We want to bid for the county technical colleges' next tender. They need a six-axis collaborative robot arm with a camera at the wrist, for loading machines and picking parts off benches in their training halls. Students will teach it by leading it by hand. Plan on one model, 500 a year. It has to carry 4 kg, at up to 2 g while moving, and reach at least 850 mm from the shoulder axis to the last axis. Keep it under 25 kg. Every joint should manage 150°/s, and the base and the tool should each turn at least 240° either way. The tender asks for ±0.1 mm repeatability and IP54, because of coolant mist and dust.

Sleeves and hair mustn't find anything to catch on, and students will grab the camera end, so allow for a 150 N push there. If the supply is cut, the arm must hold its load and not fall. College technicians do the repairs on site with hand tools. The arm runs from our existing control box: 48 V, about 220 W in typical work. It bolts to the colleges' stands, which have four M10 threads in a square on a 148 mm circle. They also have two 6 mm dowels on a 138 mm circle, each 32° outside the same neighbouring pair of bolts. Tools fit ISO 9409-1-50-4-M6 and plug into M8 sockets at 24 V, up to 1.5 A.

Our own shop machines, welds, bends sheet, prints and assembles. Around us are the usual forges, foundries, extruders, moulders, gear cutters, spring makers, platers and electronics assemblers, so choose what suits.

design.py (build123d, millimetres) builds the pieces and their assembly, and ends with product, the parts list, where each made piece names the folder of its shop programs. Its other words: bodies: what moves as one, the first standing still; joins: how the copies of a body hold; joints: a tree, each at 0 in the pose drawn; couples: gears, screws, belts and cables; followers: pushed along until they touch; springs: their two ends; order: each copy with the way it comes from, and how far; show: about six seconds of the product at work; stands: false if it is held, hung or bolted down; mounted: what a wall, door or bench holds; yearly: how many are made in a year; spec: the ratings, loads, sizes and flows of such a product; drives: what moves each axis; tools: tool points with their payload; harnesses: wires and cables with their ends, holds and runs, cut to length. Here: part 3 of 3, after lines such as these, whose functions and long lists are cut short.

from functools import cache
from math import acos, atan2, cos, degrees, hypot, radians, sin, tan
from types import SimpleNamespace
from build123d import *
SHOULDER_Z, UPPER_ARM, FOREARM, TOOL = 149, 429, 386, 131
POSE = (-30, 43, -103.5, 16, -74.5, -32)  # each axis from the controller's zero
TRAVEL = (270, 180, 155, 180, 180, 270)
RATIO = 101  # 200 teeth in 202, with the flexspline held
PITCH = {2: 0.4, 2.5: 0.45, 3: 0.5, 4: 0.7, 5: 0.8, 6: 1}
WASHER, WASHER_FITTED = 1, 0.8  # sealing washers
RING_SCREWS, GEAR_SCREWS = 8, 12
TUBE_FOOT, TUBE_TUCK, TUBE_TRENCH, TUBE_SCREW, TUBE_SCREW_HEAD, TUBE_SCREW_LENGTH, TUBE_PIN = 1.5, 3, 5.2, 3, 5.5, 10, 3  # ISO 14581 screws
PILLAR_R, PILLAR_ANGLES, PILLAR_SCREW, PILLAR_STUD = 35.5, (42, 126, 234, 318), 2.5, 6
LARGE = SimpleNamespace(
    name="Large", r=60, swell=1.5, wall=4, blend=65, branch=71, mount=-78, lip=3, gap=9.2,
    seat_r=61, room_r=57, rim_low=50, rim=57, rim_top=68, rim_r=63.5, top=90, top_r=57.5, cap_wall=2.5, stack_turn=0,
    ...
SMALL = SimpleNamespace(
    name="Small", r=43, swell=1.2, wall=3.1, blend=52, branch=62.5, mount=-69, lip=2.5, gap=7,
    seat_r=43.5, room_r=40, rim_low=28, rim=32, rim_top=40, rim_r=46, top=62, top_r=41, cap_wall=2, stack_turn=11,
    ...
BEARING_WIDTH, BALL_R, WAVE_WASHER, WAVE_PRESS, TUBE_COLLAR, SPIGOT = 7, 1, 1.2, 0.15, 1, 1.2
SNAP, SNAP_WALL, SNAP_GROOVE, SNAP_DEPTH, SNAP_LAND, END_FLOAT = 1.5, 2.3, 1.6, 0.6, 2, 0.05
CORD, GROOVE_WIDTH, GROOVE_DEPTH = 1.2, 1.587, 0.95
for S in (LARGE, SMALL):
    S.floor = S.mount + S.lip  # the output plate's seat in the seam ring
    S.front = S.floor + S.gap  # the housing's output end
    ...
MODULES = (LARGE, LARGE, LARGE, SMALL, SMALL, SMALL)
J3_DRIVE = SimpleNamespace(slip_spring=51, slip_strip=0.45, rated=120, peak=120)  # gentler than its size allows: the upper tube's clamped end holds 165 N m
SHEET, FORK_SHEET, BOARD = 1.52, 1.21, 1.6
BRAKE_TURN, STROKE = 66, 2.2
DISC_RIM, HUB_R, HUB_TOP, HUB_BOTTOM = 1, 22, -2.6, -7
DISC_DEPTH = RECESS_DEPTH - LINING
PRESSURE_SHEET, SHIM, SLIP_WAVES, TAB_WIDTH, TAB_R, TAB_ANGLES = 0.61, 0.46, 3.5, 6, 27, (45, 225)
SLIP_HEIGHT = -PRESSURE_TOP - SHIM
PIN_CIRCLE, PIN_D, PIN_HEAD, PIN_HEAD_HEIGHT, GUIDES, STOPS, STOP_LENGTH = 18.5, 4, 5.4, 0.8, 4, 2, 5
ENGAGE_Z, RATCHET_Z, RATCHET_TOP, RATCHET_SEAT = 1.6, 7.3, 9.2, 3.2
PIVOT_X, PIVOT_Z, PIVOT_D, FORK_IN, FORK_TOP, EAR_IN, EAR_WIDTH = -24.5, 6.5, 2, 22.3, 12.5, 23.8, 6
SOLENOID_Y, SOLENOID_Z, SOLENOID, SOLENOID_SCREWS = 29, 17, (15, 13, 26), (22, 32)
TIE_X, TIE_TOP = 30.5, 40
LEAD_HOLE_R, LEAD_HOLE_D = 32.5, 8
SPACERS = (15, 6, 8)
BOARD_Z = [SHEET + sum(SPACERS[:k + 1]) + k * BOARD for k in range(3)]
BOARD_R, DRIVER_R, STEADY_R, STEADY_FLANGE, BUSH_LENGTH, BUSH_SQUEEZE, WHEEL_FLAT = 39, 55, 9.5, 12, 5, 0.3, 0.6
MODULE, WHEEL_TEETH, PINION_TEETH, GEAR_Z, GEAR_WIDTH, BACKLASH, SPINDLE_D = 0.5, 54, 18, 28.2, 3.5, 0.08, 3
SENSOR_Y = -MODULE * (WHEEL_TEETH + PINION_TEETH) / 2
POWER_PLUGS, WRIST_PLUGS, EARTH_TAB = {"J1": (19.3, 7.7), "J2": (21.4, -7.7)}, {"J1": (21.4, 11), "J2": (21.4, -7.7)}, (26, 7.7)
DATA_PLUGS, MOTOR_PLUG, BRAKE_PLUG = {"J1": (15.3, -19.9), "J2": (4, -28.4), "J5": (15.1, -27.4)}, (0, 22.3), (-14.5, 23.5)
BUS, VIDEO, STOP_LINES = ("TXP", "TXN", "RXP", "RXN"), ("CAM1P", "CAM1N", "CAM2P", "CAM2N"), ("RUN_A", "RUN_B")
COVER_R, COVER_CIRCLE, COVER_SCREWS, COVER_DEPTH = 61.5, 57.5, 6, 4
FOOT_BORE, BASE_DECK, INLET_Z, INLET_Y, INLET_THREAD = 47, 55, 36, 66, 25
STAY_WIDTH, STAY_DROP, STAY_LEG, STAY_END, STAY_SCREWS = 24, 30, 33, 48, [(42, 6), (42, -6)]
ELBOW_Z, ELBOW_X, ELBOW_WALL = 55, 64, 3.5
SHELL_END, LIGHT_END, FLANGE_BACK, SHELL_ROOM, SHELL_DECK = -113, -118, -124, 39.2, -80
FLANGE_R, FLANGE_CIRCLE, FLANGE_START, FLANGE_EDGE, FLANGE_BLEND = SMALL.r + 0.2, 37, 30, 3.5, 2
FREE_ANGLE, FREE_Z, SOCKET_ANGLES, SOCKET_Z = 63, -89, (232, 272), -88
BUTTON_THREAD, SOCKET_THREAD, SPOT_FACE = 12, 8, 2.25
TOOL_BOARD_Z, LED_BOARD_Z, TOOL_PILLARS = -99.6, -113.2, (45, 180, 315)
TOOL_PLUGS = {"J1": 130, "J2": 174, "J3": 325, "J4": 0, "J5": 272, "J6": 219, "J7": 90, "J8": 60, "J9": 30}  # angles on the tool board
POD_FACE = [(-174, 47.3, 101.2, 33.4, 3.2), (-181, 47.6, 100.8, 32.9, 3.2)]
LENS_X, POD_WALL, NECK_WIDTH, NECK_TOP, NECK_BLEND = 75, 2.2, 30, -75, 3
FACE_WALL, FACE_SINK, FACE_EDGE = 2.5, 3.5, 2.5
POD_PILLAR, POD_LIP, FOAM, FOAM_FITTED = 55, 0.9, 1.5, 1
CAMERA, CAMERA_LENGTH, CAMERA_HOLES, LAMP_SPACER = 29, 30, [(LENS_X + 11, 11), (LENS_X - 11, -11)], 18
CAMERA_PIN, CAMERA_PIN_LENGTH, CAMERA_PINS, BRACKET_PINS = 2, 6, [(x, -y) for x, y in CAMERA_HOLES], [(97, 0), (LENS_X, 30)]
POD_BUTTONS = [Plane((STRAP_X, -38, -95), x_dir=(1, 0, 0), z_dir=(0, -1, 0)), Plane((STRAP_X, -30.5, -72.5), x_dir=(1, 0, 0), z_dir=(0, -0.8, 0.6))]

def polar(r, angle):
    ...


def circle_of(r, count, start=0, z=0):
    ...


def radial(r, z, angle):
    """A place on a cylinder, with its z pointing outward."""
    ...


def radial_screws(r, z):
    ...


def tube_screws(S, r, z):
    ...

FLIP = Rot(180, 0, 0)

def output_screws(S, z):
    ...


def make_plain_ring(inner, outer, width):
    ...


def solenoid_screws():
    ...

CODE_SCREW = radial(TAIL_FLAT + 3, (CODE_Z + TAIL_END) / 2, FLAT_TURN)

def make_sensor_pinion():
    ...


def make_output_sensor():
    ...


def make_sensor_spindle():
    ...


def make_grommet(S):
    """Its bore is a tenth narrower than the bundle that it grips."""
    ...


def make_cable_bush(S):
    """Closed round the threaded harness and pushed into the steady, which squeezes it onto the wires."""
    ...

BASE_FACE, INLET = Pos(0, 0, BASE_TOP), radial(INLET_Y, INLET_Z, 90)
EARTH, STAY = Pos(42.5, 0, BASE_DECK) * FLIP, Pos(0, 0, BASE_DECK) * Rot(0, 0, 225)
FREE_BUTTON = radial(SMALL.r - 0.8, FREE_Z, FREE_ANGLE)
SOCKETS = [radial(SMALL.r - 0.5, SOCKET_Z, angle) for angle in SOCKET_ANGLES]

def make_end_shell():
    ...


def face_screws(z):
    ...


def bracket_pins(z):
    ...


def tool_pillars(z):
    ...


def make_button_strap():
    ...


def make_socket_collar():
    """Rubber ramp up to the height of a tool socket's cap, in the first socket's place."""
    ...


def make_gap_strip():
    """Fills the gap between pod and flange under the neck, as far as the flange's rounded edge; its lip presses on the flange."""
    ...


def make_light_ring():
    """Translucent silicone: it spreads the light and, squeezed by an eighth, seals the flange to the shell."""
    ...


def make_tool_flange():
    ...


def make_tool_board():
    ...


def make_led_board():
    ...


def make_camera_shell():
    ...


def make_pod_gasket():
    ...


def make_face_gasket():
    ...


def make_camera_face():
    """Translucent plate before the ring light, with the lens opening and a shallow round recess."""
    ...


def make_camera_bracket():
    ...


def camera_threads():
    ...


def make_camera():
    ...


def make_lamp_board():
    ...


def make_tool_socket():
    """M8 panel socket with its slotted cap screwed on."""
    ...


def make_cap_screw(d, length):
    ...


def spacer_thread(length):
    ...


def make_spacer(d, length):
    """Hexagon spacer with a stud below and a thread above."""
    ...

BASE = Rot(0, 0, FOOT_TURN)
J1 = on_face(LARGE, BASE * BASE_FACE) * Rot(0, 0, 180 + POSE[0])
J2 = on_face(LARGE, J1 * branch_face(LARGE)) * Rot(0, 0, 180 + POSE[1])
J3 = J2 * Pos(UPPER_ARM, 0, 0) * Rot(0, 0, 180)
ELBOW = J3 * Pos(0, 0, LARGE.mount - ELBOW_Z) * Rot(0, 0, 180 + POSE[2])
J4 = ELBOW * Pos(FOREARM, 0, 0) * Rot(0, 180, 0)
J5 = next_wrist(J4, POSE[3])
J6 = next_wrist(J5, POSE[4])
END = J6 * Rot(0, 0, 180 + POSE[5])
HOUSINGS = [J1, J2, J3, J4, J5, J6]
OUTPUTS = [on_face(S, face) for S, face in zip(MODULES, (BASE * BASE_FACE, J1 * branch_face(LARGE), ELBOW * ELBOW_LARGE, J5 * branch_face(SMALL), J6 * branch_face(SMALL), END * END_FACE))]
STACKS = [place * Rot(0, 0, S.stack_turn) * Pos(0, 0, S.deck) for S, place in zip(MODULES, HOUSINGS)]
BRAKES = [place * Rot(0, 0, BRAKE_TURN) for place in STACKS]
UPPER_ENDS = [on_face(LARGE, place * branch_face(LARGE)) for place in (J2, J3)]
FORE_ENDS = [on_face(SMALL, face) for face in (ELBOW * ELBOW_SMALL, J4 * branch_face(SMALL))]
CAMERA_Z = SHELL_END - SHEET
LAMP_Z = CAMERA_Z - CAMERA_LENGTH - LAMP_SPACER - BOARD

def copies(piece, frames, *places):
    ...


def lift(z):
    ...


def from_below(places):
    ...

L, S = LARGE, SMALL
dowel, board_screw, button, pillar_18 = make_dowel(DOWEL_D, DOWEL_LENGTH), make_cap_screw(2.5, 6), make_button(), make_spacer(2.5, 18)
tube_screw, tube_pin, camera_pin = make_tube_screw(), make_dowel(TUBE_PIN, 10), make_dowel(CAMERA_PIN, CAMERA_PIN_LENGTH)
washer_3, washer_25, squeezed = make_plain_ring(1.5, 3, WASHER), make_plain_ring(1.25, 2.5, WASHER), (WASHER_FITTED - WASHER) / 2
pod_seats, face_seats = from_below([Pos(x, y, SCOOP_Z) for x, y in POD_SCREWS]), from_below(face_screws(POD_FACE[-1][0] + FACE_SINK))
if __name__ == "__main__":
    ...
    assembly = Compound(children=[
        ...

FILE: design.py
        *copies(make_cable_bush(S), STACKS[3:], lift(BOARD_Z[2] + S.steady_rise)),  # Small cable bush
        *copies(make_output_sensor(), STACKS, Pos(0, SENSOR_Y, BOARD_Z[2] + BOARD)),  # Output sensor
        *copies(make_sensor_spindle(), STACKS, Pos(0, SENSOR_Y, BOARD_Z[2] + BOARD)),  # Sensor spindle
        *copies(make_sensor_pinion(), STACKS, Pos(0, SENSOR_Y, GEAR_Z) * Rot(0, 0, 90)),  # Sensor pinion
        END * make_end_shell(),  # End shell-1
        END * make_light_ring(),  # Light ring-1
        END * make_tool_flange(),  # Tool flange-1
        *copies(make_cap_screw(3, 16), [END], *from_below(circle_of(FLANGE_CIRCLE, 4, FLANGE_START, FLANGE_BACK + 3))),  # Flange screw
        *copies(button, [END], FREE_BUTTON, *(place.location for place in POD_BUTTONS)),  # Button
        *copies(make_tool_socket(), [END], *SOCKETS),  # Tool socket
        *copies(pillar_18, [END], *from_below(tool_pillars(SHELL_DECK) + [Pos(x, y, CAMERA_Z - CAMERA_LENGTH) for x, y in CAMERA_HOLES])),  # Tool spacer
        END * lift(TOOL_BOARD_Z) * make_tool_board(),  # Tool board-1
        END * lift(TOOL_BOARD_Z) * make_grommet(S),  # Wrist grommet-1
        *copies(make_spacer(2.5, 12), [END], *from_below(tool_pillars(TOOL_BOARD_Z))),  # LED spacer
        END * lift(LED_BOARD_Z) * make_led_board(),  # LED board-1
        *copies(board_screw, [END], *from_below(tool_pillars(LED_BOARD_Z) + [Pos(x, y, LAMP_Z) for x, y in CAMERA_HOLES]), *(Pos(x, y, SHELL_END) for x, y in CAMERA_HOLES)),  # Board screw
        END * make_button_strap(),  # Button strap-1
        *copies(make_socket_collar(), [END], *(Rot(0, 0, angle - SOCKET_ANGLES[0]) for angle in SOCKET_ANGLES)),  # Socket collar
        END * lift(CAMERA_Z) * make_camera_bracket(),  # Camera bracket-1
        *copies(camera_pin, [END], *bracket_pins(CAMERA_Z), *from_below([Pos(x, y, SHELL_END) for x, y in CAMERA_PINS])),  # Camera pin
        *copies(make_spacer(PILLAR_SCREW, POD_PILLAR), [END], *from_below(face_screws(CAMERA_Z))),  # Pod pillar
        END * Pos(LENS_X, 0, CAMERA_Z) * FLIP * make_camera(),  # Camera-1
        END * Pos(LENS_X, 0, LAMP_Z) * make_lamp_board(),  # Lamp board-1
        END * make_camera_shell(),  # Camera shell-1
        END * make_gap_strip(),  # Gap strip-1
        END * lift(SHELL_END - (FOAM + FOAM_FITTED) / 2) * make_pod_gasket(),  # Pod gasket-1
        END * lift(POD_FACE[0][0] - (FOAM - FOAM_FITTED) / 2) * make_face_gasket(),  # Face gasket-1
        *copies(washer_3, [END], *(place * lift(squeezed) for place in pod_seats)),  # Large sealing washer
        *copies(make_cap_screw(3, 16), [END], *(place * lift(WASHER_FITTED) for place in pod_seats)),  # Pod screw
        END * make_camera_face(),  # Camera face-1
        END * Pos(LENS_X, 0, POD_FACE[-1][0] + FACE_WALL) * make_plain_ring(0, 11, 1.1),  # Lens window-1
        *copies(washer_25, [END], *(place * lift(squeezed) for place in face_seats)),  # Small sealing washer
        *copies(make_cap_screw(PILLAR_SCREW, 12), [END], *(place * lift(WASHER_FITTED) for place in face_seats)),  # Face screw
    ])


# ======== The product
# Castings come from the foundry heat treated to T6. All screws and spacers take medium thread locker, and countersunk heads are tightened to 110 MPa on their seats.
# Paint and anodising are masked on link faces, plugs, bores, countersinks and threads, so that each link is earthed through its screws.

def point(frame, *xyz):
    return [round(v, 3) for v in (frame * Pos(*xyz)).position]


def way(frame, *xyz):
    return [round(v, 6) for v in (frame * Pos(*xyz)).position - frame.position]


def numbered(piece, count, first=1):
    return [f"{piece}-{first + k}" for k in range(count)]


def made(name, material, finish, **more):
    return {name: {"folder": name.lower().replace(" ", "_"), "material": material, "finish": finish, **more}}


def bought(name, sold_as, **more):
    return {name: {"bought": sold_as, **more}}


def thread(d, place, length, male=False, pitch=None):
    return {"male": male, "d": d, "pitch": pitch or PITCH[d], "from": point(place, 0, 0, 0), "to": point(place, 0, 0, -length)}


def spacer(name, d, length):
    return bought(name, f"hexagon spacer M{d} x {length}, male-female", material="aluminium", finish="aluminium",
                  threads=[thread(d, Pos(), PILLAR_STUD, True), thread(d, lift(length), spacer_thread(length))])


CAST, BAR, STEEL, GREY, PALE, BLACK = "aluminium A356", "aluminium 6061-T6", "structural steel S355", "#605f5e paint", "#d4d4d4 paint", "#2f3132 plastic"
TOUGH = "alloy steel 42CrMo4"


def module_pieces(S, gear_grams, motor_grams, motor, gear_rating):
    n = S.name
    gear = dict(sold_as=f"strain wave reducer size {S.size}, 100:1, hollow hat type with sealed crossed roller bearing, {gear_rating}", material="steel", finish="steel")
    bearing = dict(sold_as=f"BEARING {S.bearing}") if S is SMALL else dict(sold_as="ball bearing 6807-2RS 35 x 47 x 7", material="steel", finish="steel", grams=14)
    return {
        **made(f"{n} housing", CAST, GREY), **made(f"{n} cap", "PC-ABS", BLACK), **made(f"{n} cap rim", "rubber NBR", "#353738 rubber"), **made(f"{n} seam band", "rubber NBR", "black rubber"),
        **made(f"{n} seam ring", BAR, "aluminium"), **made(f"{n} tube ring", BAR, "#757473 paint"), **made(f"{n} output plate", BAR, "aluminium"), **made(f"{n} bearing plate", BAR, "aluminium"),
        **made(f"{n} cable tube", BAR, "aluminium"), **made(f"{n} motor shaft", "aluminium 7075-T6", "aluminium"), **made(f"{n} sensor wheel", "acetal (POM)", "white plastic"),
        **made(f"{n} tube band", "rubber NBR", "black rubber"), **made(f"{n} tube steady", "acetal (POM)", "white plastic"),
        **bought(f"{n} outer race", grams=gear_grams[0], **gear), **bought(f"{n} circular spline", grams=gear_grams[2], **gear),
        **bought(f"{n} inner race", grams=gear_grams[1], **gear,
                 threads=[thread(S.screw, place, 3 * S.screw) for place in from_below(output_screws(S, S.spline_z + S.spline))]),
        **bought(f"{n} flexspline", grams=gear_grams[3], **gear), **bought(f"{n} wave generator", grams=gear_grams[4], **gear),
        **bought(f"{n} stator", motor, material="copper", finish="copper", grams=motor_grams[0]), **bought(f"{n} rotor", motor, material="steel", finish="blackened steel", grams=motor_grams[1]),
        **bought(f"{n} bearing inner ring", **bearing), **bought(f"{n} bearing outer ring", **bearing),
        **bought(f"{n} wave washer", f"wave spring washer for a {2 * S.bearing_r:g} mm bearing, {S.preload} N at {WAVE_WASHER} mm", material="spring steel", finish="blackened steel", flexible=True),
        **bought(f"{n} snap ring", f"snap ring for bores SB {2 * S.bearing_r:g}, {SNAP_WALL} x {SNAP}", material="spring steel", finish="blackened steel", flexible=True),
        **bought(f"{n} cable bush", f"split rubber plug-in grommet {2 * S.plug_way} / {2 * S.bundle_r}", material="rubber", finish="black rubber"),
        **bought(f"{n} link O-ring", f"ORING {2 * S.ring_seal - CORD:.0f}x{CORD}"),
        **bought(f"{n} sealing washer", f"EPDM sealing washer {S.cap_screw} x {2 * S.cap_screw:g} x {WASHER}", material="rubber", finish="black rubber"),
        **bought(f"{n} front O-ring", f"ORING {2 * S.seal_r[0] - CORD:.0f}x{CORD}"), **bought(f"{n} rear O-ring", f"ORING {2 * S.seal_r[1] - CORD:.0f}x{CORD}"),
        **bought(f"{n} gear screw", f"ISO4762 M{S.screw}x{S.gear_screw_length}"), **bought(f"{n} output screw", f"ISO4762 M{S.screw}x{S.output_length}"),
        **bought(f"{n} ring screw", f"ISO10642 M{S.ring_screw}x{S.ring_length}"), **bought(f"{n} tube ring screw", f"ISO10642 M{S.ring_screw}x{S.plug_length}"),
        **bought(f"{n} radial screw", f"ISO10642 M{S.screw}x{S.radial_length}"), **bought(f"{n} cap screw", f"ISO4762 M{S.cap_screw}x8", finish="blackened steel"),
        **spacer(f"{n} tall pillar", S.cap_screw, max(S.cap_pillars)), **spacer(f"{n} short pillar", S.cap_screw, min(S.cap_pillars))}


SOLENOID_NAME, SENSOR_NAME = "open frame push solenoid 12 V, 1.5 W held at 7 N, 0.75 A to pull in with 4.5 to 10 N, 3 mm stroke", "multiturn absolute encoder 12 mm with knurled spindle, 3.3 V, SPI"
pieces = {
    **module_pieces(LARGE, (380, 300, 150, 110, 200), (660, 110), "frameless brushless servo motor 85 x 22, 48 V, 1.85 N m, 580 W", "high-torque grade, 140 N m mean and 204 peak"),
    **module_pieces(SMALL, (160, 120, 60, 55, 95), (230, 45), "frameless brushless servo motor 65 x 12, 48 V, 0.55 N m, 210 W", "39 N m mean and 54 peak"),
    **made("Base", CAST, PALE), **made("Base cover", "aluminium 5052-H32", "aluminium"), **made("Upper tube", CAST, GREY), **made("Forearm tube", CAST, GREY), **made("Elbow", CAST, PALE),
    **made("Brake disc", TOUGH, "blackened steel"), **made("Preload plate", STEEL, "zinc steel"), **made("Engaging plate", TOUGH, "blackened steel"),
    **made("Pressure washer", "spring steel", "blackened steel"), **made("Brake shim", "spring steel", "blackened steel"), **made("Heat bridge", BAR, "aluminium"),
    **made("Cable stay", "aluminium 5052-H32", "aluminium"),
    **bought("Brake lining", "friction lining ring 51.6 x 45 x 0.5, aramid and resin, friction 0.35 dry", material="phenolic laminate", finish="#6b5538 plastic"),
    **bought("Thermal pad", "insulating thermal pad 54 x 10 x 0.38, 3 W/m K", material="silicone", finish="grey rubber"),
    **made("Guide pin", "bolt steel 23MnB4", "blackened steel"), **made("Stop pin", "bolt steel 23MnB4", "blackened steel"),
    **{name: {"bought": f"crest-to-crest wave spring for a 52 mm bore, two turns of {SLIP_WAVES} waves, 3 x {S.slip_strip}, free height 6.9, {S.slip_spring} N at {SLIP_HEIGHT:.1f} mm",
              "material": "spring steel", "finish": "blackened steel", "flexible": True} for name, S in (("Friction spring", LARGE), ("Elbow friction spring", J3_DRIVE), ("Wrist friction spring", SMALL))},
    **bought("Tolerance ring", "torque-limiting tolerance ring 27 x 26 x 4, gives at 3 to 5 N m", material="spring steel", finish="steel", flexible=True),
    **made("Brake spring", "spring steel", "steel"), **made("Brake fork", STEEL, "zinc steel"), **made("Ratchet", TOUGH, "blackened steel"),
    **made("Sensor pinion", "acetal (POM)", "white plastic"),
    **{name: piece for board in ("Encoder", "Driver", "Wrist driver", "Control", "Tool", "LED", "Lamp") for name, piece in made(f"{board} board", "FR4", "green plastic").items()},
    **made("End shell", CAST, PALE), **made("Light ring", "silicone", "#52d6c0 plastic"), **made("Tool flange", BAR, "aluminium"), **made("Button strap", "PA12", PALE),
    **made("Socket collar", "rubber NBR", "black rubber"), **made("Gap strip", "rubber NBR", "black rubber"),
    **made("Camera bracket", "aluminium 5052-H32", "aluminium"), **made("Camera shell", "PC-ABS", "#d4d4d4 plastic"), **made("Camera face", "PC", "#e6e6e6 plastic"),
    **made("Pod gasket", "foam", "grey foam"), **made("Face gasket", "foam", "grey foam"),
    **bought("Solenoid", SOLENOID_NAME, material="steel", finish="zinc steel", grams=26, threads=[thread(2, place * lift(-SHEET), 2.9) for place in solenoid_screws()]),
    **bought("Solenoid rod", SOLENOID_NAME, material="steel", finish="steel", grams=3),
    **bought("Output sensor", SENSOR_NAME, material="plastic", finish="black plastic", grams=2), **bought("Sensor spindle", SENSOR_NAME, material="steel", finish="steel", grams=1),
    **bought("Encoder disc", "magnetic nonius encoder disc 42 mm, 32 and 31 pole pairs, on a set screw hub, sold with its read head", material="aluminium", finish="blackened steel", grams=9,
             threads=[thread(2, CODE_SCREW, 2.1)]),
    **bought("Retaining ring", "retaining ring DIN 471 27 x 1.2", material="spring steel", finish="blackened steel", flexible=True),
    **bought("Grommet", f"split rubber grommet {2 * LARGE.plug_way} / {2 * LARGE.bundle_r}", material="rubber", finish="black rubber"),
    **bought("Wrist grommet", f"split rubber grommet {2 * SMALL.plug_way} / {2 * SMALL.bundle_r}", material="rubber", finish="black rubber"),
    **bought("Tube screw", "countersunk hexalobular screw ISO 14581 M3 x 10, class 10.9", material="steel", finish="zinc steel", threads=[thread(TUBE_SCREW, lift(-1.7), TUBE_SCREW_LENGTH - 1.7, True)]),
    **bought("Inlet socket", "M23 hybrid panel socket, 3 power contacts 28 A and 10 signal contacts", material="brass", finish="chrome", grams=60, threads=[thread(INLET_THREAD, Pos(), 10, True, 1.5)]),
    **bought("Button", "sealed metal push button 12 mm, 24 V 0.1 A, with leads", material="stainless steel", finish="stainless steel", grams=7, threads=[thread(BUTTON_THREAD, Pos(), 8, True, 1)]),
    **bought("Tool socket", "M8 panel socket with leads and sealing cap, 30 V 1.5 A", material="brass", finish="black plastic", grams=6, threads=[thread(SOCKET_THREAD, Pos(), 9, True, 1)]),  # one has eight pins, one five
    **bought("Camera", "5 megapixel colour camera module with autofocus lens, Ethernet, 24 V 2.5 W", material="aluminium", finish="black paint", grams=65,
             threads=[thread(PILLAR_SCREW, place, 7.5) for place in camera_threads()]),
    **bought("Lens window", "glass window 22 x 1.1", material="glass", finish="clear", grams=1),
    **spacer("Lower spacer", 2.5, SPACERS[0]), **spacer("Middle spacer", 2.5, SPACERS[1]), **spacer("Upper spacer", 2.5, SPACERS[2]), **spacer("Tool spacer", 2.5, 18), **spacer("LED spacer", 2.5, 12),
    **spacer("Pod pillar", PILLAR_SCREW, POD_PILLAR),
    **bought("Dowel", "ISO2338 4x16"), **bought("Tube pin", "ISO2338 3x10"), **bought("Camera pin", "ISO2338 2x6"), **bought("Pivot pin", "ISO2338 2x4"),

    **bought("Solenoid screw", "ISO4762 M2x4"), **bought("Stack screw", "ISO4762 M2.5x6"), **bought("Board screw", "ISO4762 M2.5x6"), **bought("Cover screw", "ISO7380 M3x6"),
    **bought("Earth screw", "ISO4762 M4x6"), **bought("Flange screw", "ISO4762 M3x16", finish="zinc steel"), **bought("Pod screw", "ISO4762 M3x16", finish="stainless steel"),
    **bought("Stay screw", "ISO4762 M4x8"), **bought("Bridge screw", "ISO4762 M3x35"), **bought("Disc screw", "ISO4026 M2x3"), **bought("Face screw", "ISO4762 M2.5x12", finish="stainless steel")}

LINKS = ["base", "shoulder", "upper arm", "forearm", "wrist 1", "wrist 2", "hand"]
bodies = {link: [] for link in LINKS}
joins, joints, couples, followers, springs, drives, order = [], [], [], [], [], [], []


def put(names, frame, direction=(0, 0, 1), travel=60, **more):
    return {"put": [names] if isinstance(names, str) else names, "from": way(frame, *direction), "travel": travel, **more}


def group(name, steps, frame, direction=(0, 0, 1), travel=150):
    return [{"group": name, "steps": steps}, put("@" + name, frame, direction, travel)]


BELOW = (0, 0, -1)


def copy_in(k, piece):
    """Joint k's copy of a piece of which the wrists have a kind of their own."""
    return f"{piece}-{k + 1}" if MODULES[k] is LARGE else f"Wrist {piece.lower()}-{k - 2}"


def module(k):
    """Enters joint k's bodies, joins and motions, and gives the steps that build it."""
    S, frame, brake, axis = MODULES[k], HOUSINGS[k], BRAKES[k], f"J{k + 1}"
    sized = lambda piece, count=1: numbered(f"{S.name} {piece}", count, k % 3 * count + 1)
    common = lambda piece, count=1: numbered(piece, count, k * count + 1)
    one = lambda piece: (common if piece[0].isupper() else sized)(piece)[0]
    each = lambda *names: [one(piece) for piece in names]
    sense = -1 if k < 2 else 1  # J1 and J2 stand on their outputs
    casing, output = (LINKS[k], LINKS[k + 1])[::sense]
    inner, outer = sized("bearing inner ring", 2), sized("bearing outer ring", 2)
    pillars, stack_screws = sized("tall pillar", 2) + sized("short pillar", 2), common("Stack screw", 4) if S is LARGE else []
    slip_spring, driver = "Elbow friction spring-1" if k == 2 else copy_in(k, "Friction spring"), copy_in(k, "Driver board")
    limits = J3_DRIVE if k == 2 else S
    linings = common("Brake lining", 2)
    cooling, bridge_bolts = (each("Heat bridge", "Thermal pad"), common("Bridge screw", 2)) if S is LARGE else ([], [])
    bodies[casing] += each("housing", "cap", "cap rim", "outer race", "flexspline", "bearing plate", "snap ring", "rear O-ring", "stator", "Pressure washer", "Brake shim", "Preload plate", "Solenoid",
                           "Encoder board", "Control board", "tube steady", "cable bush", "Output sensor") + [slip_spring, driver, *linings, *cooling, *bridge_bolts]
    bodies[casing] += [outer[1], *sized("gear screw", GEAR_SCREWS), *sized("cap screw", 4), *sized("sealing washer", 4), *pillars, *stack_screws, *common("Solenoid screw", 2)]
    bodies[casing] += [name for piece in ("Lower spacer", "Middle spacer", "Upper spacer") for name in common(piece, 4)]
    bodies[output] += each("output plate", "cable tube", "circular spline", "inner race", "front O-ring", "wave washer", "sensor wheel") + [outer[0], *sized("output screw", S.output_screws)]
    bodies[f"{axis} rotor"] = each("wave generator", "motor shaft", "rotor", "Tolerance ring", "Ratchet", "Retaining ring", "Encoder disc", "Disc screw") + inner
    bodies[f"{axis} sensor"] = each("Sensor spindle", "Sensor pinion")
    bodies[f"{axis} solenoid"] = each("Solenoid rod")
    bodies[f"{axis} fork"] = each("Brake fork") + common("Pivot pin", 2)
    bodies[f"{axis} slip"] = each("Brake disc") + common("Guide pin", GUIDES) + common("Brake spring", GUIDES)
    bodies[f"{axis} brake"] = each("Engaging plate") + common("Stop pin", STOPS)

    joins.extend([*each(a, b), how] for a, b, how in (
        ("stator", "housing", "press"),  # shrunk into the housing at 120 C
        ("motor shaft", "wave generator", "press"), ("rotor", "motor shaft", "glue"), ("cable tube", "output plate", "press"),
        ("Tolerance ring", "motor shaft", "press"), ("Ratchet", "Tolerance ring", "press"), ("cable bush", "tube steady", "press"),
        ("tube steady", "Control board", "press"), ("Sensor pinion", "Sensor spindle", "press"), ("Output sensor", "Control board", "solder")))
    joins.extend([ring, one("wave generator"), "press"] for ring in inner)  # only the front outer ring slides in its seat, so that the wave washer sets the preload
    joins.extend([lining, back, "glue"] for lining, back in zip(linings, each("housing", "Pressure washer")))
    joins.extend([pin, one("Brake disc"), "press"] for pin in common("Guide pin", 4))
    joins.extend([pin, one("Engaging plate"), "press"] for pin in common("Stop pin", STOPS))
    joins.extend([pin, one("Brake fork"), "press"] for pin in common("Pivot pin", 2))

    along, swing = way(frame, 0, 0, 1), degrees(STROKE / -PIVOT_X)
    inside = lambda name, kind, at, **more: {"name": f"{axis} {name}", "type": kind, "on": casing, "moves": f"{axis} {name}", "at": at, "axis": along, **more}
    joints.extend([
        {"name": axis, "type": "hinge", "on": LINKS[k], "moves": LINKS[k + 1], "at": point(frame, 0, 0, S.gear_back - S.race / 2), "axis": along, "range": [-TRAVEL[k] - POSE[k], TRAVEL[k] - POSE[k]]},
        inside("rotor", "hinge", point(frame, 0, 0, S.bearing_z[1])), inside("sensor", "hinge", point(STACKS[k], 0, SENSOR_Y, BOARD_Z[2] + 4)),
        inside("solenoid", "slide", point(brake, 0, SOLENOID_Y, SOLENOID_Z + 8), range=[0, STROKE]),
        inside("fork", "hinge", point(brake, PIVOT_X, 0, PIVOT_Z), axis=way(brake, 0, -1, 0), range=[0, swing]),
        inside("slip", "hinge", point(brake, 0, 0, -DISC_DEPTH), holds_by=[linings[1], one("Brake disc")]),
        inside("brake", "slide", point(brake, 0, 0, ENGAGE_Z), on=f"{axis} slip", range=[0, STROKE])])
    couples.extend([{"follows": f"{axis} rotor", "drive": axis, "ratio": sense * RATIO, "between": each("wave generator", "circular spline" if sense > 0 else "flexspline"), "unit": True},
                    {"follows": f"{axis} sensor", "drive": axis, "ratio": -sense * WHEEL_TEETH / PINION_TEETH, "between": each("Sensor pinion", "sensor wheel")}])
    followers.extend([{"joint": f"{axis} fork", "between": each("Brake fork", "Solenoid rod"), "toward": 1}, {"joint": f"{axis} brake", "between": each("Engaging plate", "Brake fork"), "toward": 1}])
    springs.extend({"copy": name, "from": [f"{axis} slip", point(brake * place, 0, 0, HUB_TOP)], "to": [f"{axis} brake", point(brake * place, 0, 0, ENGAGE_Z)]}
                   for name, place in zip(common("Brake spring", 4), circle_of(PIN_CIRCLE, GUIDES, 45)))
    drives.extend([{"joint": axis, "by": each("stator", "rotor"), "rated": limits.rated, "peak": limits.peak, "speed": S.speed, "brake": True},
                   {"joint": f"{axis} solenoid", "by": each("Solenoid", "Solenoid rod"), "rated": 7, "peak": 10, "speed": 70}])

    # both bearings are pressed on by their inner rings, the rear one through the bore of its plate
    plate_unit = [{"put": each("bearing plate")}, put([inner[1], outer[1]], frame, BELOW, 20), put(one("snap ring"), frame, BELOW, 20), put(one("rear O-ring"), frame, BELOW, 20)]
    gear_unit = [{"put": each("outer race", "inner race", "circular spline", "flexspline", "wave generator")}, put([inner[0], outer[0]], frame, BELOW, 20),
                 *group(f"{axis} bearing plate", plate_unit, frame, travel=40),
                 put(one("motor shaft"), frame, travel=40), put(one("rotor"), frame, travel=70)]
    output_unit = [{"put": each("output plate")}, put(one("cable tube"), frame, BELOW, 140), put(one("wave washer"), frame, travel=140), put(one("front O-ring"), frame, travel=140)]
    brake_unit = [{"put": each("Brake disc")}, *group(f"{axis} pressure washer", [{"put": each("Pressure washer")}, put(linings[1], frame, BELOW, 10)], frame, travel=10),
                  *(put(name, frame, travel=10) for name in (slip_spring, one("Brake shim"), one("Preload plate"))), put(common("Brake spring", 4), frame, travel=40),
                  *group(f"{axis} engaging plate", [{"put": each("Engaging plate")}, put(common("Stop pin", STOPS), frame, BELOW, 10)], frame, travel=40),
                  put(common("Guide pin", 4), frame, travel=40), put(one("Brake fork"), frame, travel=40),
                  *(put(pin, brake, (0, side, 0), 20) for pin, side in zip(common("Pivot pin", 2), (1, -1))),
                  put(each("Solenoid", "Solenoid rod"), frame, travel=30), put(common("Solenoid screw", 2), brake, (0, 1, 0), 10)]
    control_unit = [{"put": each("Control board")}, put(each("Output sensor", "Sensor spindle"), frame, travel=20), put(each("Sensor pinion", "tube steady"), frame, BELOW, 10)]
    return [{"put": each("housing")}, put(one("stator"), frame, BELOW, 90), put(linings[0], frame, travel=100), *group(f"{axis} gear", gear_unit, frame, BELOW), put(sized("gear screw", GEAR_SCREWS), frame, BELOW),
            *group(f"{axis} output", output_unit, frame, BELOW), put(sized("output screw", S.output_screws), frame, BELOW, 40), *group(f"{axis} brake unit", brake_unit, frame),
            *(put(names, frame, travel=100) for names in (common("Lower spacer", 4), one("Tolerance ring"), one("Ratchet"), one("Retaining ring"), one("Encoder disc"))),
            {"put": each("Disc screw"), "path": [way(brake * CODE_SCREW, 0, 0, 9), way(frame, 0, 0, 100)]},
            *(put(names, frame, travel=100) for names in (one("Encoder board"), common("Middle spacer", 4), *cooling, driver, common("Upper spacer", 4) + bridge_bolts, one("sensor wheel"))),
            *group(f"{axis} control", control_unit, frame), put(stack_screws + pillars, frame, travel=100)]


def coupling(S, index, kind, frame, link):
    """A ring on a link's face. Gives the steps that fit it, and those that fasten and cover what plugs into it."""
    own = index % 3
    ring, band, dowel = f"{S.name} {kind} ring-{own + 1}", f"{S.name} {kind} band-{own + 1}", f"Dowel-{index + (1 if S is LARGE else 6)}"
    axial = numbered(f"{S.name} {'ring' if kind == 'seam' else 'tube ring'} screw", RING_SCREWS, own * RING_SCREWS + 1)
    if kind == "seam":
        across, places = numbered(f"{S.name} radial screw", RING_SCREWS, own * RING_SCREWS + 1), radial_screws(S.collar_r, 0)
    else:
        before = 0 if S is LARGE else 2
        across = [f"Tube pin-{before + own + 1}", *numbered("Tube screw", S.tube_screws, before * LARGE.tube_screws + own * S.tube_screws + 1)]
        places = [radial(S.collar_r, 0, 0), *tube_screws(S, S.collar_r, 0)]
        joins.append([across[0], ring, "press"])
    seal = f"{S.name} link O-ring-{index + 1}"
    bodies[link] += [ring, band, dowel, seal, *axial, *across]
    screws = [put(name, frame * place, travel=16) for name, place in zip(across, places)]
    cover = {"put": [band], "in_place": "opened"}  # a closed ring: it waits stretched on the link beside the seam, and is rolled over the screws
    bush = [put(f"{S.name} cable bush-{own + 1}", frame, travel=60)] if kind == "seam" else []  # once the harness is threaded
    return [put([dowel, seal], frame, travel=20), put(ring, frame, travel=20), put(axial, frame, travel=40)], screws + [cover], bush


seams = [coupling(MODULES[k], k % 3, "seam", OUTPUTS[k], link) for k, link in enumerate(("base", "shoulder", "forearm", "wrist 1", "wrist 2", "hand"))]
tube_ends = [coupling(S, 3 + k, "tube", frame, link) for S, frames, link in ((LARGE, UPPER_ENDS, "upper arm"), (SMALL, FORE_ENDS, "forearm")) for k, frame in enumerate(frames)]
joins += [[f"Dowel-{k + 1}", host, "press"] for k, host in enumerate(("Base-1", "Large housing-1", "Elbow-1", "Large housing-2", "Large housing-3",
                                                                     "Small housing-2", "Small housing-3", "End shell-1", "Elbow-1", "Small housing-1"))]
joins += [[pin, host, "press"] for pin, host in zip(numbered("Camera pin", 4), ("End shell-1", "End shell-1", "Camera-1", "Camera-1"))]
joins += [["Upper tube-1", "Large tube ring-1", "glue"], ["Forearm tube-1", "Small tube ring-1", "glue"], ["Button strap-1", "End shell-1", "glue"],
          ["Socket collar-1", "End shell-1", "glue"], ["Socket collar-2", "End shell-1", "glue"], ["Gap strip-1", "Camera shell-1", "glue"], ["Lens window-1", "Camera face-1", "glue"]]
pod_washers, face_washers = numbered("Large sealing washer", 2, 13), numbered("Small sealing washer", 4, 13)
bodies["hand"] += ["Wrist grommet-1", *pod_washers, *face_washers]
bodies["upper arm"] += ["Upper tube-1"]
bodies["forearm"] += ["Elbow-1", "Forearm tube-1"]
bodies["hand"] += [name for piece, count in {
    "End shell": 1, "Light ring": 1, "Tool flange": 1, "Flange screw": 4, "Button": 3, "Tool socket": 2, "Tool spacer": 5, "Tool board": 1, "LED spacer": 3, "LED board": 1, "Board screw": 7,
    "Button strap": 1, "Socket collar": 2, "Gap strip": 1, "Camera bracket": 1, "Camera pin": 4, "Pod pillar": 4, "Camera": 1, "Lamp board": 1, "Pod gasket": 1, "Face gasket": 1,
    "Camera shell": 1, "Pod screw": 2, "Camera face": 1, "Lens window": 1, "Face screw": 4}.items()
    for name in numbered(piece, count)]

end_shell_steps = [{"put": ["End shell-1"]}, put("Button strap-1", END), *seams[5][0],
                   *(put(name, END * place, travel=20) for name, place in zip(numbered("Button", 3) + numbered("Tool socket", 2) + numbered("Socket collar", 2), [FREE_BUTTON, *(p.location for p in POD_BUTTONS), *SOCKETS, *SOCKETS])),
                   put(numbered("Tool spacer", 3) + numbered("Camera pin", 2), END, BELOW), put("Tool board-1", END, BELOW), put(numbered("LED spacer", 3), END, BELOW)]
camera_steps = [{"put": ["Camera-1"]}, put(numbered("Camera pin", 2, 3), END), put("Camera bracket-1", END), put(numbered("Board screw", 2, 6), END), put(numbered("Tool spacer", 2, 4), END, BELOW),
                put("Lamp board-1", END, BELOW), put(numbered("Board screw", 2, 4), END, BELOW)]
order += [{"put": ["Base-1"]}, put("Inlet socket-1", BASE * INLET), put("Earth screw-1", BASE, BELOW, 80),
          {"put": ["Cable stay-1"], "path": [way(BASE * STAY, -6, 0, -2), way(BASE, 0, 0, -80)]}, put(numbered("Stay screw", 2), BASE, BELOW, 80), *seams[0][0],
          *group("J1", module(0) + seams[1][0], J1), *seams[0][1], put("Grommet-1", BASE, BELOW), *seams[0][2],
          *group("J2", module(1) + tube_ends[0][0], J2), *seams[1][1], *seams[1][2],
          put("Upper tube-1", UPPER_ENDS[0]), *tube_ends[0][1],
          *group("J3", module(2) + tube_ends[1][0], UPPER_ENDS[0]), *tube_ends[1][1],
          *group("elbow", [{"put": ["Elbow-1"]}, *seams[2][0], *tube_ends[2][0]], J3, BELOW), *seams[2][1],
          put("Forearm tube-1", FORE_ENDS[0]), *tube_ends[2][1],
          *group("J4", module(3) + tube_ends[3][0], FORE_ENDS[0]), *tube_ends[3][1], *seams[2][2],
          *group("J5", module(4) + seams[3][0], J4, BELOW), *seams[3][1], *seams[3][2],
          *group("J6", module(5) + seams[4][0], J5, BELOW), *seams[4][1], *seams[4][2],
          *group("end module", end_shell_steps, J6, BELOW), *seams[5][1], *seams[5][2], put("Wrist grommet-1", END, BELOW),
          *group("camera", camera_steps, END, BELOW),
          *(put(names, END, BELOW, 90) for names in (numbered("Pod pillar", 4), "LED board-1", numbered("Board screw", 3), "Light ring-1", "Tool flange-1", numbered("Flange screw", 4),
                                                     "Pod gasket-1", "Camera shell-1", pod_washers, numbered("Pod screw", 2), "Gap strip-1", "Face gasket-1")),
          *group("camera face", [{"put": ["Camera face-1"]}, put("Lens window-1", END)], END, BELOW), put(face_washers, END, BELOW), put(numbered("Face screw", 4), END, BELOW),
          put("Large link O-ring-6", BASE, BELOW), put("Base cover-1", BASE, BELOW), put(numbered("Cover screw", COVER_SCREWS), BASE, BELOW)]
for k, (S, frame) in enumerate(zip(MODULES, HOUSINGS)):
    order += [put(names, frame, travel=90) for names in (f"{S.name} cap rim-{k % 3 + 1}", f"{S.name} cap-{k % 3 + 1}",
                                                         *(numbered(f"{S.name} {piece}", 4, k % 3 * 4 + 1) for piece in ("sealing washer", "cap screw")))]


# ======== Wiring
# 48 V, 4.6 A (20 A at most, as the loaded arm speeds up), comes from the control box to the inlet socket and passes from driver board to driver board and on to the tool board, with 0 V and earth.
#   The box limits this line to 20 A and has a slow 10 A fuse in it, which the AWG16 wires (12 A) and every plug as far as J4's (10 A) bear.
#   Each wrist driver board has two slow 5 A fuses: one before its bridge, one before the AWG22 wires (5 A) and plugs (6 A or more) that lead on.
#   The box's brake chopper lies on the arm's side of the contactors, and holds the line under 52 V whether they are shut or open.
#   A 3 F buffer on their other side keeps line, controller and stop lines up for about a second when the supply is cut, while the drives halt the arm and ease it onto the brake pins.
# Earth: a stud in the base; a plated screw land on each driver board and on the tool board bonds its casting through the metal spacers.
# Stop: the button on the hand stick has the drives halt the arm, and the box's safety relay then drops two 24 V lines, RUN_A and RUN_B, and the contactors.
#   On each control board either line cuts the 12 V of gate drivers and solenoid in hardware, whatever the processor does or a turning motor feeds back.
#   A 2 A feed past the contactors keeps encoders and bus alive; on it the brakes can be released by the free button, with the lines raised.
# 12 V, 1 A, from each driver board, off under 31 V: gates, brake solenoid and the control board's 3.3 V.
# 24 V, 1.7 A, from the fused tool board: camera, lamp and light ring, and the tool sockets through a current limiter.
# Motor, 11.7 A rated and 13.8 peak, or 4.4 and 6.1 in the wrists: three half bridges on the driver board, J3, by the stator's leads. No chain plug fits J3.
# Brake: low-side switch on the control board, J3, by the solenoid's leads; full on to pull in, then chopped to hold.
# Motor encoder: SPI through the board-to-board plugs. Output sensor, which tells the motor's turn at start-up: SPI, soldered to the control board.
# EtherCAT (two twisted pairs) enters each control board at J1 and leaves at J2; the camera's Ethernet (two twisted pairs) and the stop lines enter with it and leave at J5.
# Buttons, tool sockets, camera and lamp: their own leads to the tool board. The LED board plugs into it.
# Each harness comes finished and tested. The plugs of one end pass tube and steady one after another, and a split bush then closes the bore:
#   16 mm in J1 to J3 for plugs of 14.8 at most across their corners, 12 mm in the wrists and the tool board for 9.8.
# What twists has no jacket: loose PTFE flex wires, the signals twisted in pairs with a lay of 20, in an open braid that keeps them off the metal.
#   Along the axis alone J1 twists them 1480 degrees a metre and J2 1270 (AWG16 bears 1710), J4 and J5 1650 and J6 2000 (AWG22 bears 2990; AWG28 4400, or half that as a pair).

POWER_COLOURS, COLOURS = ("red", "black", "green-yellow"), ("brown", "white", "green", "yellow", "grey", "pink", "blue", "violet", "orange", "red")
# size, amps, free length, and the supply's net at both ends
CHAIN_WIRES = (("AWG16", 4.6, 196, "+48V"), ("AWG16", 3.9, 214, "+48V"), ("AWG16", 2.8, 434, "+48V"), ("AWG16", 2, 563, "+48V>LINE_IN"),
               ("AWG22", 1.6, 172, "LINE_OUT>LINE_IN"), ("AWG22", 1.3, 172, "LINE_OUT>LINE_IN"), ("AWG22", 1, 150, "LINE_OUT>+48V"))
CROSSED = (2, 3, 0, 1)  # each transmit pair meets a receive pair
LOOP_Z, TALL_LOOP_Z, TAPED = BOARD_Z[2] + 18, BOARD_Z[2] + 30, 14
# free lengths from the bush (True) or the tie (False) to each plug
TAILS = {("Large", True): dict(power=45, earth=45, data=55, bus=60, video=60), ("Large", False): dict(power=50, data=51, bus=60, video=55),
         ("Small", True): dict(power=45, bus=53, video=56), ("Small", False): dict(power=40, data=51)}


def points(frame, *places):
    return [point(frame, *place) for place in places]


def plug(board, ref, **more):
    return {"board": board, "ref": ref, "keyed": "polarised and labelled; like plugs have like pins", **more}


def leads(unit, frame, at, out, pitch, row=(1, 0, 0)):
    return {"on": unit, "by": "lead", "at": point(frame, *at), "out": way(frame, *out), "row": way(frame, *row), "pitch": pitch}


def pins(end, count):
    return [f"{end}.{k + 1}" for k in range(count)]


def joint_end(k, side, on_axis):
    """Where a chain harness meets joint k: its plugs, the bush or the tie that holds it, the runs between them, and its pins in the order of the wires."""
    S, stack, driver, control, ref = MODULES[k], STACKS[k], copy_in(k, "Driver board"), f"Control board-{k + 1}", "J1" if on_axis else "J2"
    start = (0, 0, BOARD_Z[2] + S.steady_rise + BOARD / 2) if on_axis else (TIE_X + 4, 0, TIE_TOP - 3)
    bush = f"{S.name} cable bush-{k % 3 + 1}"
    hold = {"by": bush, "after": bush} if on_axis else {"tie": f"Preload plate-{k + 1}"}
    if S is SMALL:
        plugs = [("power", plug(driver, ref), 3, WRIST_PLUGS[ref], LOOP_Z)]
    elif on_axis:
        plugs = [("power", plug(driver, ref), 2, POWER_PLUGS[ref], TALL_LOOP_Z), ("earth", plug(driver, "J6", by="spade 4.8"), 1, EARTH_TAB, TALL_LOOP_Z - 8)]
    else:
        plugs = [("power", plug(driver, ref), 3, POWER_PLUGS[ref], TALL_LOOP_Z)]
    for name, socket, count in [("data", "J1", 10)] if side == "in" else [("bus", "J2", 4), ("video", "J5", 6)]:
        plugs.append((name, plug(control, socket), count, DATA_PLUGS[socket], LOOP_Z + S.steady_rise * on_axis))
    lengths = TAILS[S.name, on_axis]
    runs = [[side, lengths[name], *points(stack, *((start[0] + (x - start[0]) * t, y * t, z) for t in (0.25, 0.75))), f"{side} {name}"] for name, _, _, (x, y), z in plugs]
    holds = {side: {**hold, "at": point(stack, *start), "along": way(stack, 0, 0, 1)}}
    if not on_axis:  # tape keeps the wires off the tie's post
        holds[f"{side} tape"] = {"at": point(stack, start[0] + 1, 0, start[2] - TAPED), "along": way(stack, 0, 0, 1)}
        runs.append({"via": [side, TAPED, f"{side} tape"], "cover": "tape"})
    return {f"{side} {name}": end for name, end, *_ in plugs}, holds, runs, [pin for name, _, count, *_ in plugs for pin in pins(f"{side} {name}", count)]


def base_end():
    ends = {"out power": {**leads("Inlet socket-1", BASE * INLET, (-3, 0, -10), BELOW, 3, (0, 1, 0)), "by": "solder"},
            "out data": {**leads("Inlet socket-1", BASE * INLET, (4, 0, -10), BELOW, 1.6, (0, 1, 0)), "by": "solder"},
            "earth": {"on": "Earth screw-1", "by": "ring M4", "at": point(BASE * EARTH, 0, 0, 0), "out": way(BASE, -0.6, 0.8, 0), "row": way(BASE, *BELOW)}}
    runs = [["out power", 80, *points(BASE, (4, 30, 22), (3, 12, 10)), "out"], ["out data", 75, *points(BASE, (-4, 30, 20), (-3, 12, 10)), "out"], ["out power", 70, "earth"]]
    hold = {"by": "Grommet-1", "after": "Grommet-1", "at": point(BASE * STAY, 0, 0, -STAY_DROP - BOARD / 2), "along": way(BASE, 0, 0, 1)}
    return ends, {"out": hold}, runs, pins("out power", 3) + pins("out data", 10)


def tool_plug(ref, r=20, z=LIGHT_END + 5):
    return (*polar(r, TOOL_PLUGS[ref]), z)


def tool_end():
    ends = {"in power": plug("Tool board-1", "J1"), "in data": plug("Tool board-1", "J2")}
    runs = [["in", length, *points(END, tool_plug(ref, 5, z + 2), tool_plug(ref, 13, z)), end] for end, ref, length, z in zip(ends, ("J1", "J2"), (33, 39), (LIGHT_END - 2, LIGHT_END + 3))]
    hold = {"by": "Wrist grommet-1", "after": "Wrist grommet-1", "at": point(END, 0, 0, TOOL_BOARD_Z + BOARD / 2), "along": way(END, 0, 0, 1)}
    return ends, {"in": hold}, runs, pins("in power", 3) + pins("in data", 8)


def through_tube(k):
    return points(HOUSINGS[k], (0, 0, 0), (0, 0, MODULES[k].boss_z))


def through_branch(k):
    S = MODULES[k]
    return points(HOUSINGS[k], (max(S.motor_wall, BOARD_R + 2) + 4, S.stack_turn / 2, S.deck + 6))


def chain(k, near, far, between, after):
    """The harness that feeds joint k, or with k = 6 the tool board."""
    size, amps, length, supply = CHAIN_WIRES[k]
    holds = near[1] | far[1]
    first, last = (f"{side} tape" if f"{side} tape" in holds else side for side in ("out", "in"))
    trunk = {"via": [first, length - TAPED * (len(holds) - 2), *between, last], "cover": "braid"}
    wires = [[net, a, b, f"{size} PTFE flex {colour}", amps * (net != "PE")] for net, a, b, colour in zip((supply, "GND", "PE"), near[3], far[3], POWER_COLOURS)]
    nets = [*(f"B_{line}>A_{BUS[n]}" for line, n in zip(BUS, CROSSED)), *VIDEO, *STOP_LINES]
    sources, sinks = near[3][3:], far[3][3:]
    sinks[:4] = [sinks[n] for n in CROSSED]
    wires += [[net, a, b, f"AWG28 PTFE flex {'twisted pair ' * (net not in STOP_LINES)}{colour}", 0.02] for net, a, b, colour in zip(nets, sources, sinks, COLOURS)]
    wires += [["PE", "out power.3", "earth.1", f"{size} PTFE flex green-yellow"]] * (k == 0)
    return {"name": f"Chain {k + 1}", "after": after, "ends": near[0] | far[0], "holds": holds, "runs": [*near[2], trunk, *far[2]], "wires": wires}


def pigtail(name, unit, socket, length, between, nets, wire, amps, after):
    return {"name": name, "after": after, "ends": {"unit": unit, "board": socket}, "runs": [["unit", length, *between, "board"]],
            "wires": [[net, f"unit.{pin}", f"board.{pin}", f"{wire} PTFE {COLOURS[pin - 1]}", amps] for pin, net in enumerate(nets.split(), 1)]}


harnesses = [
    chain(0, base_end(), joint_end(0, "in", True), through_tube(0)[::-1], "Large seam band-1"),
    chain(1, joint_end(0, "out", False), joint_end(1, "in", True), through_branch(0) + through_tube(1)[::-1], "Large seam band-2"),
    chain(2, joint_end(1, "out", False), joint_end(2, "in", False), through_branch(1) + points(J2, (UPPER_ARM / 2, 0, 0)) + through_branch(2), "Large tube band-2"),
    chain(3, joint_end(2, "out", True), joint_end(3, "in", False), through_tube(2) + points(ELBOW, (12, 0, 12), (ELBOW_X, 0, 0), (FOREARM / 2, 0, 0)) + through_branch(3), "Small tube band-2"),
    chain(4, joint_end(3, "out", True), joint_end(4, "in", False), through_tube(3) + through_branch(4), "Small seam band-1"),
    chain(5, joint_end(4, "out", True), joint_end(5, "in", False), through_tube(4) + through_branch(5), "Small seam band-2"),
    chain(6, joint_end(5, "out", True), tool_end(), through_tube(5), "Small seam band-3")]
for k, (S, stack, brake) in enumerate(zip(MODULES, STACKS, BRAKES)):
    closed, exit_r = f"{S.name} tall pillar-{k % 3 * 2 + 1}", min(LEAD_HOLE_R, S.stator_r - 2.5)
    harnesses += [
        pigtail(f"J{k + 1} motor", leads(f"{S.name} stator-{k % 3 + 1}", stack, (0, exit_r, S.motor_back - S.deck), (0, 0, 1), 2.1), plug(copy_in(k, "Driver board"), "J3", fitted_in_place=True), 81,
                points(stack, (0, LEAD_HOLE_R, BOARD_Z[0]), (0, LEAD_HOLE_R + 2, LOOP_Z - 9), (0, LEAD_HOLE_R - 4, LOOP_Z)), "U V W", *(("AWG16", 11.7) if S is LARGE else ("AWG20", 4.4)), closed),
        pigtail(f"J{k + 1} brake", leads(f"Solenoid-{k + 1}", brake, (4, SOLENOID_Y, SOLENOID_Z + SOLENOID[2]), (0, 0, 1), 1.2, (0, 1, 0)), plug(f"Control board-{k + 1}", "J3"), 28,
                points(stack, (BRAKE_PLUG[0] - 5, BRAKE_PLUG[1] - 4, LOOP_Z - 3)), "SAFE BRAKE", "AWG28", 0.3, closed)]

NECK = [(58, 0, -103), (34, 0, -105)]
for name, unit, end, ref, length, between, nets, amps in (
        ("Free button", "Button-1", FREE_BUTTON * lift(-10), "J7", 45, [(*polar(28, FREE_ANGLE + 4), -95), (*polar(28, FREE_ANGLE + 8), -105)], "KEY0 GND", 0.01),
        *((f"Pod button {n}", f"Button-{n + 1}", plane.location * lift(-10), f"J{n + 7}", 105, [(68, -10, -98), *NECK], f"KEY{n} GND", 0.01) for n, plane in enumerate(POD_BUTTONS, 1)),
        ("Analogue socket", "Tool socket-1", SOCKETS[0] * lift(-9), "J6", 45, [(*polar(29, 242), -95), (*polar(28, 240), -105)], "TOOL AI GND", 1.5),  # five pins, two unused
        ("Digital socket", "Tool socket-2", SOCKETS[1] * lift(-9), "J5", 45, [(*polar(29, 260), -95), (*polar(28.5, 262), -105)], "TOOL DI0 DI1 DI2 DO0 DO1 DO2 GND", 1.5),
        ("Camera", "Camera-1", Pos(LENS_X, 0, CAMERA_Z) * FLIP, "J3", 90, NECK, " ".join(["+24V GND", *VIDEO[::-1]]), 0.1)):
    harnesses.append(pigtail(name, leads(unit, END * end, (0, 0, 0), BELOW, 0.9, (0, 1, 0)), plug("Tool board-1", ref, fitted_in_place="socket" in unit), length,
                             points(END, *between, tool_plug(ref, 22)), nets, "AWG26" if amps > 1 else "AWG28", amps, "Pod pillar-1"))
harnesses.append(pigtail("Lamp", plug("Lamp board-1", "J1"), plug("Tool board-1", "J4"), 140,
                         points(END, (LENS_X, -19, CAMERA_Z - CAMERA_LENGTH), (LENS_X - 4, -19, SHELL_END), *NECK, tool_plug("J4", 22)), "+24V LAMP", "AWG28", 0.05, "Pod pillar-1"))

product = {
    "name": "Six-axis collaborative arm with wrist camera",
    "yearly": 500,
    "pieces": pieces, "bodies": bodies, "joins": joins, "joints": joints, "couples": couples, "followers": followers, "springs": springs, "drives": drives, "order": order,
    "harnesses": harnesses,
    "tools": [{"on": "Tool flange-1", "at": point(END, 0, 0, -TOOL), "payload_kg": 4}],
    "stands": False, "mounted": ["Base-1"],
    "show": [{"move": {"J2": -45, "J3": 15, "J4": 15, "J5": -15.7, "J6": 32}, "seconds": 1.3},
             {"move": {"J2": -65, "J3": 2, "J4": -18}, "seconds": 0.9},
             {"move": {"J2": -45, "J3": 15, "J4": 15}, "seconds": 0.7},
             {"move": {"J1": 120, "J6": 272}, "seconds": 1.4},
             {"move": {"J2": -65, "J3": 2, "J4": -18}, "seconds": 0.8},
             {"move": {"J1": 0, "J2": 0, "J3": 0, "J4": 0, "J5": 0, "J6": 0}, "seconds": 1.6}],
    "spec": {"grams": 22200, "volts": 48, "watts": 220, "ip": 54, "mates": [["Tool flange-1", "PCD 50"], ["Base-1", "PCD 148"]],
             "loads": [{"on": "Tool flange-1", "newtons": 80, "way": [0, 0, -1]}, {"on": "Camera shell-1", "newtons": 150, "way": way(END, 0, 1, 0)}]},  # the payload at 2 g; a hand on the pod
}
